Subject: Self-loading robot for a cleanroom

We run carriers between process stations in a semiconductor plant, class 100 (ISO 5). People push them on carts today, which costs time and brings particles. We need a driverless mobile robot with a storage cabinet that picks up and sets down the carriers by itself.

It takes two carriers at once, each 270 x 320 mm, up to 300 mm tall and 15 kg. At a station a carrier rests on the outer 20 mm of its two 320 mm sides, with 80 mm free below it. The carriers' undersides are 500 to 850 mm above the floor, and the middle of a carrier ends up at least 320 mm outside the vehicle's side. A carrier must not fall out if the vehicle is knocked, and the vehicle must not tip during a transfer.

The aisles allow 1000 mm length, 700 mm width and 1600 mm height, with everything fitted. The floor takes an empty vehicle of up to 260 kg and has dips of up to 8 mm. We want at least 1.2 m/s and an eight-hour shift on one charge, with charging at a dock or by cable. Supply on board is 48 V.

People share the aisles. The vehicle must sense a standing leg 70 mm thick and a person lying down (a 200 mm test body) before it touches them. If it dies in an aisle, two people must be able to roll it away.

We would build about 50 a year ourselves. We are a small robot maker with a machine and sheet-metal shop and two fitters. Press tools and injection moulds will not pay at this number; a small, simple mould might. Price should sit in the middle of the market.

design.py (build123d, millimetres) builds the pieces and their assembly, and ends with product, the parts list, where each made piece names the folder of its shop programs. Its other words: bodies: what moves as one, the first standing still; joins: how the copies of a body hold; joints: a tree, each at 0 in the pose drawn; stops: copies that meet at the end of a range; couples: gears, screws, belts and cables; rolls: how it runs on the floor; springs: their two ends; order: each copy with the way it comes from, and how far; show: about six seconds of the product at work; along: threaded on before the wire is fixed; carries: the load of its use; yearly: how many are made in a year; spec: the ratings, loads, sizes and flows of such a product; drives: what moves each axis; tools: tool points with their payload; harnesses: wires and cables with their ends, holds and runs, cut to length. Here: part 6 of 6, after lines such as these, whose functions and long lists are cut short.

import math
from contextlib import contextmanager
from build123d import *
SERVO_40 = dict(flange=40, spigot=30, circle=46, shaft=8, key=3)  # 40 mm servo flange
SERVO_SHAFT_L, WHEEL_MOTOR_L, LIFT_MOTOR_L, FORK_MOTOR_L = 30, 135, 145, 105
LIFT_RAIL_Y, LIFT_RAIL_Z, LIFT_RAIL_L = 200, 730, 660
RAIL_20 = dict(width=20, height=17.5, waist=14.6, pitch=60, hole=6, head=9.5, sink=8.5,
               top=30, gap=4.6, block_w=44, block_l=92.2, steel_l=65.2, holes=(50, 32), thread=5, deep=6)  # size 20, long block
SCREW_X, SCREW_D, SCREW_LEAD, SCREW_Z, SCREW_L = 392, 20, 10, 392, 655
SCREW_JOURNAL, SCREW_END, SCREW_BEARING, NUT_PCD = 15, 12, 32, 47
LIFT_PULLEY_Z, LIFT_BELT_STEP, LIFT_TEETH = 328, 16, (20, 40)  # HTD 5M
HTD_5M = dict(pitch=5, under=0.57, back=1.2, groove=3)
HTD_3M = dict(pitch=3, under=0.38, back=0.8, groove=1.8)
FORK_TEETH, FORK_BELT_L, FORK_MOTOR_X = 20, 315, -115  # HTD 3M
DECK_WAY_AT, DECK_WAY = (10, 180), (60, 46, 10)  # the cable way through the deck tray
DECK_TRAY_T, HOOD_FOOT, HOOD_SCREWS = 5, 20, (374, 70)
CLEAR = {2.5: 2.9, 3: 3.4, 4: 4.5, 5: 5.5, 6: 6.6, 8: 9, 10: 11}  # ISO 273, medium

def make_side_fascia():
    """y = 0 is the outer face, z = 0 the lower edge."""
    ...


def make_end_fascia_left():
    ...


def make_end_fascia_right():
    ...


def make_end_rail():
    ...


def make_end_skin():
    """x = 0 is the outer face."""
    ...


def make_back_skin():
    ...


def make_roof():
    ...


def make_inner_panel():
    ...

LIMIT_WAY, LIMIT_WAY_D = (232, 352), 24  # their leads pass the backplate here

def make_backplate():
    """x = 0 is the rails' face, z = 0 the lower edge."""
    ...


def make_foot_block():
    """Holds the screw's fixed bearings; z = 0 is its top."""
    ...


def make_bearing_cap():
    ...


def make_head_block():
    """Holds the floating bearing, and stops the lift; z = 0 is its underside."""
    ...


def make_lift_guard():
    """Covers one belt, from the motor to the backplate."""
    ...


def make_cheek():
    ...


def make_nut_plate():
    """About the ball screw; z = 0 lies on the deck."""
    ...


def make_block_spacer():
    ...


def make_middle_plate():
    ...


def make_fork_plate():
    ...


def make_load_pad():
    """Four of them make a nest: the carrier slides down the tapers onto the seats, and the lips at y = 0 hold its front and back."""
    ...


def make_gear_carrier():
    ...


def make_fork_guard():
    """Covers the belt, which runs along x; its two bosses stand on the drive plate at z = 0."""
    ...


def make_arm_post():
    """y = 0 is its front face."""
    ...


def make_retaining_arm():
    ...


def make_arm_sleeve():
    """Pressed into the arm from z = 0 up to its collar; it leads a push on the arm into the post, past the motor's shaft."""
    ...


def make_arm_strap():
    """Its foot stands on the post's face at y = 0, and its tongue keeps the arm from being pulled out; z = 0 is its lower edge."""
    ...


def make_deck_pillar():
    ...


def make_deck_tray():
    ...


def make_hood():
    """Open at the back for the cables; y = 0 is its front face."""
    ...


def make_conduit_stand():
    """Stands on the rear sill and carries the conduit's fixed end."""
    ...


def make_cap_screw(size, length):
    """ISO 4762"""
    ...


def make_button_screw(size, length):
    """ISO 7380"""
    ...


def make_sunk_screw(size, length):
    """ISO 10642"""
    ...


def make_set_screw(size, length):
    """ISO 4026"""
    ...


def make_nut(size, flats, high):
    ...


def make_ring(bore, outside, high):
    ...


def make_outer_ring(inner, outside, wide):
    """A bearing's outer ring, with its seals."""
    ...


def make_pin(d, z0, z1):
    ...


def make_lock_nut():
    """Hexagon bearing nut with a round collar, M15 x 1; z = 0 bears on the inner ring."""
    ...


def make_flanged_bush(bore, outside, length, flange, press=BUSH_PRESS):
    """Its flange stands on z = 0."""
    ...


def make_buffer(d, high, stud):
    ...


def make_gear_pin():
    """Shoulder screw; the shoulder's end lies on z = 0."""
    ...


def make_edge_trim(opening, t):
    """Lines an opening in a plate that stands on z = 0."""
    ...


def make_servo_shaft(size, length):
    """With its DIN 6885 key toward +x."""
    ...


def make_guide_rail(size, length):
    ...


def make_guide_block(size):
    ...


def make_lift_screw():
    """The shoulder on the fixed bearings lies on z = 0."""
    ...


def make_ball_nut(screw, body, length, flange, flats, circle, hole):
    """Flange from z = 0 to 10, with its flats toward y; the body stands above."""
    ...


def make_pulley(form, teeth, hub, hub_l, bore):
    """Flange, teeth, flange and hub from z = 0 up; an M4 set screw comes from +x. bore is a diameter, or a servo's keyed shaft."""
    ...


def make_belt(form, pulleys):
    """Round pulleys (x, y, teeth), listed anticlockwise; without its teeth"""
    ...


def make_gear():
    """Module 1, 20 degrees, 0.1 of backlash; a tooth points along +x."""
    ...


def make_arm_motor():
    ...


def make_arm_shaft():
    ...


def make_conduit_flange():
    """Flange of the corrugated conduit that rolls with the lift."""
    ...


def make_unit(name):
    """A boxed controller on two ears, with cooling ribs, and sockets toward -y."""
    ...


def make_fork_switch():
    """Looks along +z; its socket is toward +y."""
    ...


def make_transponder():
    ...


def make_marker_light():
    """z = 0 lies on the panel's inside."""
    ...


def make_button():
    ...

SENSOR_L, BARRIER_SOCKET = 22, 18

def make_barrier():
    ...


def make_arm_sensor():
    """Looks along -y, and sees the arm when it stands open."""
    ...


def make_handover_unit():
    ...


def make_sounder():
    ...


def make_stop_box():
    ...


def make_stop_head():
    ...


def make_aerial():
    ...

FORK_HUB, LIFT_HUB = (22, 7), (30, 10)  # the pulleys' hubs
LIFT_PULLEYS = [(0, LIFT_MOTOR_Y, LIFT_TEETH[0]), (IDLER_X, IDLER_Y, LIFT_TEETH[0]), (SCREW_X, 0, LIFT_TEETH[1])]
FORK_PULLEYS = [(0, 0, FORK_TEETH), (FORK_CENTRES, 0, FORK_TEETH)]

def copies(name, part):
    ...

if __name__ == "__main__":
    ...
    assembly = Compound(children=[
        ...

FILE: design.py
        *copies("Fork motor shaft", make_servo_shaft(SERVO_40, FORK_MOTOR_L)),  # Fork motor shaft
        *copies("Fork motor pulley", make_pulley(HTD_3M, FORK_TEETH, *FORK_HUB, SERVO_40)),  # Fork motor pulley
        *copies("Fork screw pulley", make_pulley(HTD_3M, FORK_TEETH, *FORK_HUB, 6)),  # Fork screw pulley
        *copies("Fork belt", make_belt(HTD_3M, FORK_PULLEYS)),  # Fork belt
        *copies("Fork guard", make_fork_guard()),  # Fork guard
        *copies("Proximity sensor", make_pin(8, 0, SENSOR_L)),  # Proximity sensor
        *copies("Load sensor", make_pin(8, 0, SENSOR_L)),  # Load sensor
        *copies("Middle plate", make_middle_plate()),  # Middle plate
        *copies("Gear carrier", make_gear_carrier()),  # Gear carrier
        *copies("Gear", make_gear()),  # Gear
        *copies("Gear pin", make_gear_pin()),  # Gear pin
        *copies("Fork plate", make_fork_plate()),  # Fork plate
        *copies("Load pad", make_load_pad()),  # Load pad
        *copies("Fork switch", make_fork_switch()),  # Fork switch
        *copies("Transponder", make_transponder()),  # Transponder
        *copies("Arm post", make_arm_post()),  # Arm post
        *copies("Arm motor", make_arm_motor()),  # Arm motor
        *copies("Arm motor shaft", make_arm_shaft()),  # Arm motor shaft
        *copies("Light barrier", make_barrier()),  # Light barrier
        *copies("Arm sensor", make_arm_sensor()),  # Arm sensor
        *copies("Retaining arm", make_retaining_arm()),  # Retaining arm
        *copies("Arm sleeve", make_arm_sleeve()),  # Arm sleeve
        *copies("Arm strap", make_arm_strap()),  # Arm strap
        *copies("Deck pillar", make_deck_pillar()),  # Deck pillar
        *copies("Deck tray", make_deck_tray()),  # Deck tray
        *copies("Tray trim", make_edge_trim(DECK_WAY, DECK_TRAY_T)),  # Tray trim
        *copies("Fork drive", make_unit("Fork drive")),  # Fork drive
        *copies("Conduit flange", make_conduit_flange()),  # Conduit flange
        *copies("Backplate", make_backplate()),  # Backplate
        *copies("Lift rail", make_guide_rail(RAIL_20, LIFT_RAIL_L)),  # Lift rail
        *copies("Lift rail block", make_guide_block(RAIL_20)),  # Lift rail block
        *copies("Block spacer", make_block_spacer()),  # Block spacer
        *copies("Cheek", make_cheek()),  # Cheek
        *copies("Nut plate", make_nut_plate()),  # Nut plate
        *copies("Top buffer", make_buffer(20, 15, 8)),  # Top buffer
        *copies("Foot block", make_foot_block()),  # Foot block
        *copies("Fixed bearing outer ring", make_outer_ring(20.4, 32, 18)),  # Fixed bearing outer ring
        *copies("Fixed bearing inner ring", make_ring(15, 20.4, 18)),  # Fixed bearing inner ring
        *copies("Bearing cap", make_bearing_cap()),  # Bearing cap
        *copies("Lift ball screw", make_lift_screw()),  # Lift ball screw
        *copies("Lift ball nut", make_ball_nut(SCREW_D, 36, 56, 58, 44, NUT_PCD, CLEAR[6])),  # Lift ball nut
        *copies("Lock nut M15x1", make_lock_nut()),  # Lock nut M15x1
        *copies("Lift guard", make_lift_guard()),  # Lift guard
        *copies("Lift pulley", make_pulley(HTD_5M, LIFT_TEETH[1], *LIFT_HUB, SCREW_END)),  # Lift pulley
        *copies("Head block", make_head_block()),  # Head block
        *copies("Bearing 6002 outer ring", make_outer_ring(20.4, 32, 9)),  # Bearing 6002 outer ring
        *copies("Bearing 6002 inner ring", make_ring(15, 20.4, 9)),  # Bearing 6002 inner ring
        *copies("Lead bush", make_flanged_bush(21, LIMIT_WAY_D, 10, 28)),  # Lead bush
        *copies("Lift belt", make_belt(HTD_5M, LIFT_PULLEYS)),  # Lift belt
        *copies("Conduit stand", make_conduit_stand()),  # Conduit stand
        *copies("Hood", make_hood()),  # Hood
        *copies("End rail", make_end_rail()),  # End rail
        *copies("Cross rail", make_end_rail()),  # Cross rail
        *copies("Back skin", make_back_skin()),  # Back skin
        *copies("Roof", make_roof()),  # Roof
        *copies("Handover unit", make_handover_unit()),  # Handover unit
        *copies("Sounder", make_sounder()),  # Sounder
        *copies("Aerial", make_aerial()),  # Aerial
        *copies("Stop station", make_stop_box()),  # Stop station
        *copies("Stop button", make_stop_head()),  # Stop button
        *copies("Thin nut M16x1.5", make_nut(16, 24, 8)),  # Thin nut M16x1.5
        *copies("Inner panel", make_inner_panel()),  # Inner panel
        *copies("End skin", make_end_skin()),  # End skin
        *copies("End fascia left", make_end_fascia_left()),  # End fascia left
        *copies("Button", make_button()),  # Button
        *copies("Button nut", make_nut(22, 25, 3)),  # Button nut
        *copies("Marker light", make_marker_light()),  # Marker light
        *copies("End fascia right", make_end_fascia_right()),  # End fascia right
        *copies("Side fascia", make_side_fascia()),  # Side fascia
        *copies("Button screw M10x25", make_button_screw(10, 25)),  # Button screw M10x25
        *copies("Button screw M3x10", make_button_screw(3, 10)),  # Button screw M3x10

        *copies("Button screw M3x12", make_button_screw(3, 12)),  # Button screw M3x12
        *copies("Button screw M3x25", make_button_screw(3, 25)),  # Button screw M3x25
        *copies("Button screw M3x6", make_button_screw(3, 6)),  # Button screw M3x6
        *copies("Button screw M4x10", make_button_screw(4, 10)),  # Button screw M4x10
        *copies("Button screw M4x30", make_button_screw(4, 30)),  # Button screw M4x30
        *copies("Button screw M4x35", make_button_screw(4, 35)),  # Button screw M4x35
        *copies("Button screw M4x6", make_button_screw(4, 6)),  # Button screw M4x6
        *copies("Button screw M4x8", make_button_screw(4, 8)),  # Button screw M4x8
        *copies("Button screw M6x10", make_button_screw(6, 10)),  # Button screw M6x10
        *copies("Button screw M6x8", make_button_screw(6, 8)),  # Button screw M6x8
        *copies("Button screw M8x12", make_button_screw(8, 12)),  # Button screw M8x12
        *copies("Button screw M8x16", make_button_screw(8, 16)),  # Button screw M8x16
        *copies("Button screw M8x20", make_button_screw(8, 20)),  # Button screw M8x20
        *copies("Button screw M8x40", make_button_screw(8, 40)),  # Button screw M8x40
        *copies("Cap screw M10x20", make_cap_screw(10, 20)),  # Cap screw M10x20
        *copies("Cap screw M2.5x16", make_cap_screw(2.5, 16)),  # Cap screw M2.5x16
        *copies("Cap screw M3x10", make_cap_screw(3, 10)),  # Cap screw M3x10
        *copies("Cap screw M4x10", make_cap_screw(4, 10)),  # Cap screw M4x10
        *copies("Cap screw M4x12", make_cap_screw(4, 12)),  # Cap screw M4x12
        *copies("Cap screw M4x16", make_cap_screw(4, 16)),  # Cap screw M4x16
        *copies("Cap screw M4x20", make_cap_screw(4, 20)),  # Cap screw M4x20
        *copies("Cap screw M5x12", make_cap_screw(5, 12)),  # Cap screw M5x12
        *copies("Cap screw M5x16", make_cap_screw(5, 16)),  # Cap screw M5x16
        *copies("Cap screw M5x20", make_cap_screw(5, 20)),  # Cap screw M5x20
        *copies("Cap screw M5x30", make_cap_screw(5, 30)),  # Cap screw M5x30
        *copies("Cap screw M5x35", make_cap_screw(5, 35)),  # Cap screw M5x35
        *copies("Cap screw M5x8", make_cap_screw(5, 8)),  # Cap screw M5x8
        *copies("Cap screw M6x12", make_cap_screw(6, 12)),  # Cap screw M6x12
        *copies("Cap screw M6x16", make_cap_screw(6, 16)),  # Cap screw M6x16
        *copies("Cap screw M6x20", make_cap_screw(6, 20)),  # Cap screw M6x20
        *copies("Cap screw M6x25", make_cap_screw(6, 25)),  # Cap screw M6x25
        *copies("Cap screw M6x30", make_cap_screw(6, 30)),  # Cap screw M6x30
        *copies("Set screw M4x4", make_set_screw(4, 4)),  # Set screw M4x4
        *copies("Set screw M4x6", make_set_screw(4, 6)),  # Set screw M4x6
        *copies("Set screw M4x8", make_set_screw(4, 8)),  # Set screw M4x8
        *copies("Sunk screw M4x10", make_sunk_screw(4, 10)),  # Sunk screw M4x10
        *copies("Sunk screw M4x12", make_sunk_screw(4, 12)),  # Sunk screw M4x12
        *copies("Sunk screw M4x16", make_sunk_screw(4, 16)),  # Sunk screw M4x16
        *copies("Sunk screw M4x20", make_sunk_screw(4, 20)),  # Sunk screw M4x20
        *copies("Sunk screw M8x16", make_sunk_screw(8, 16)),  # Sunk screw M8x16
    ])
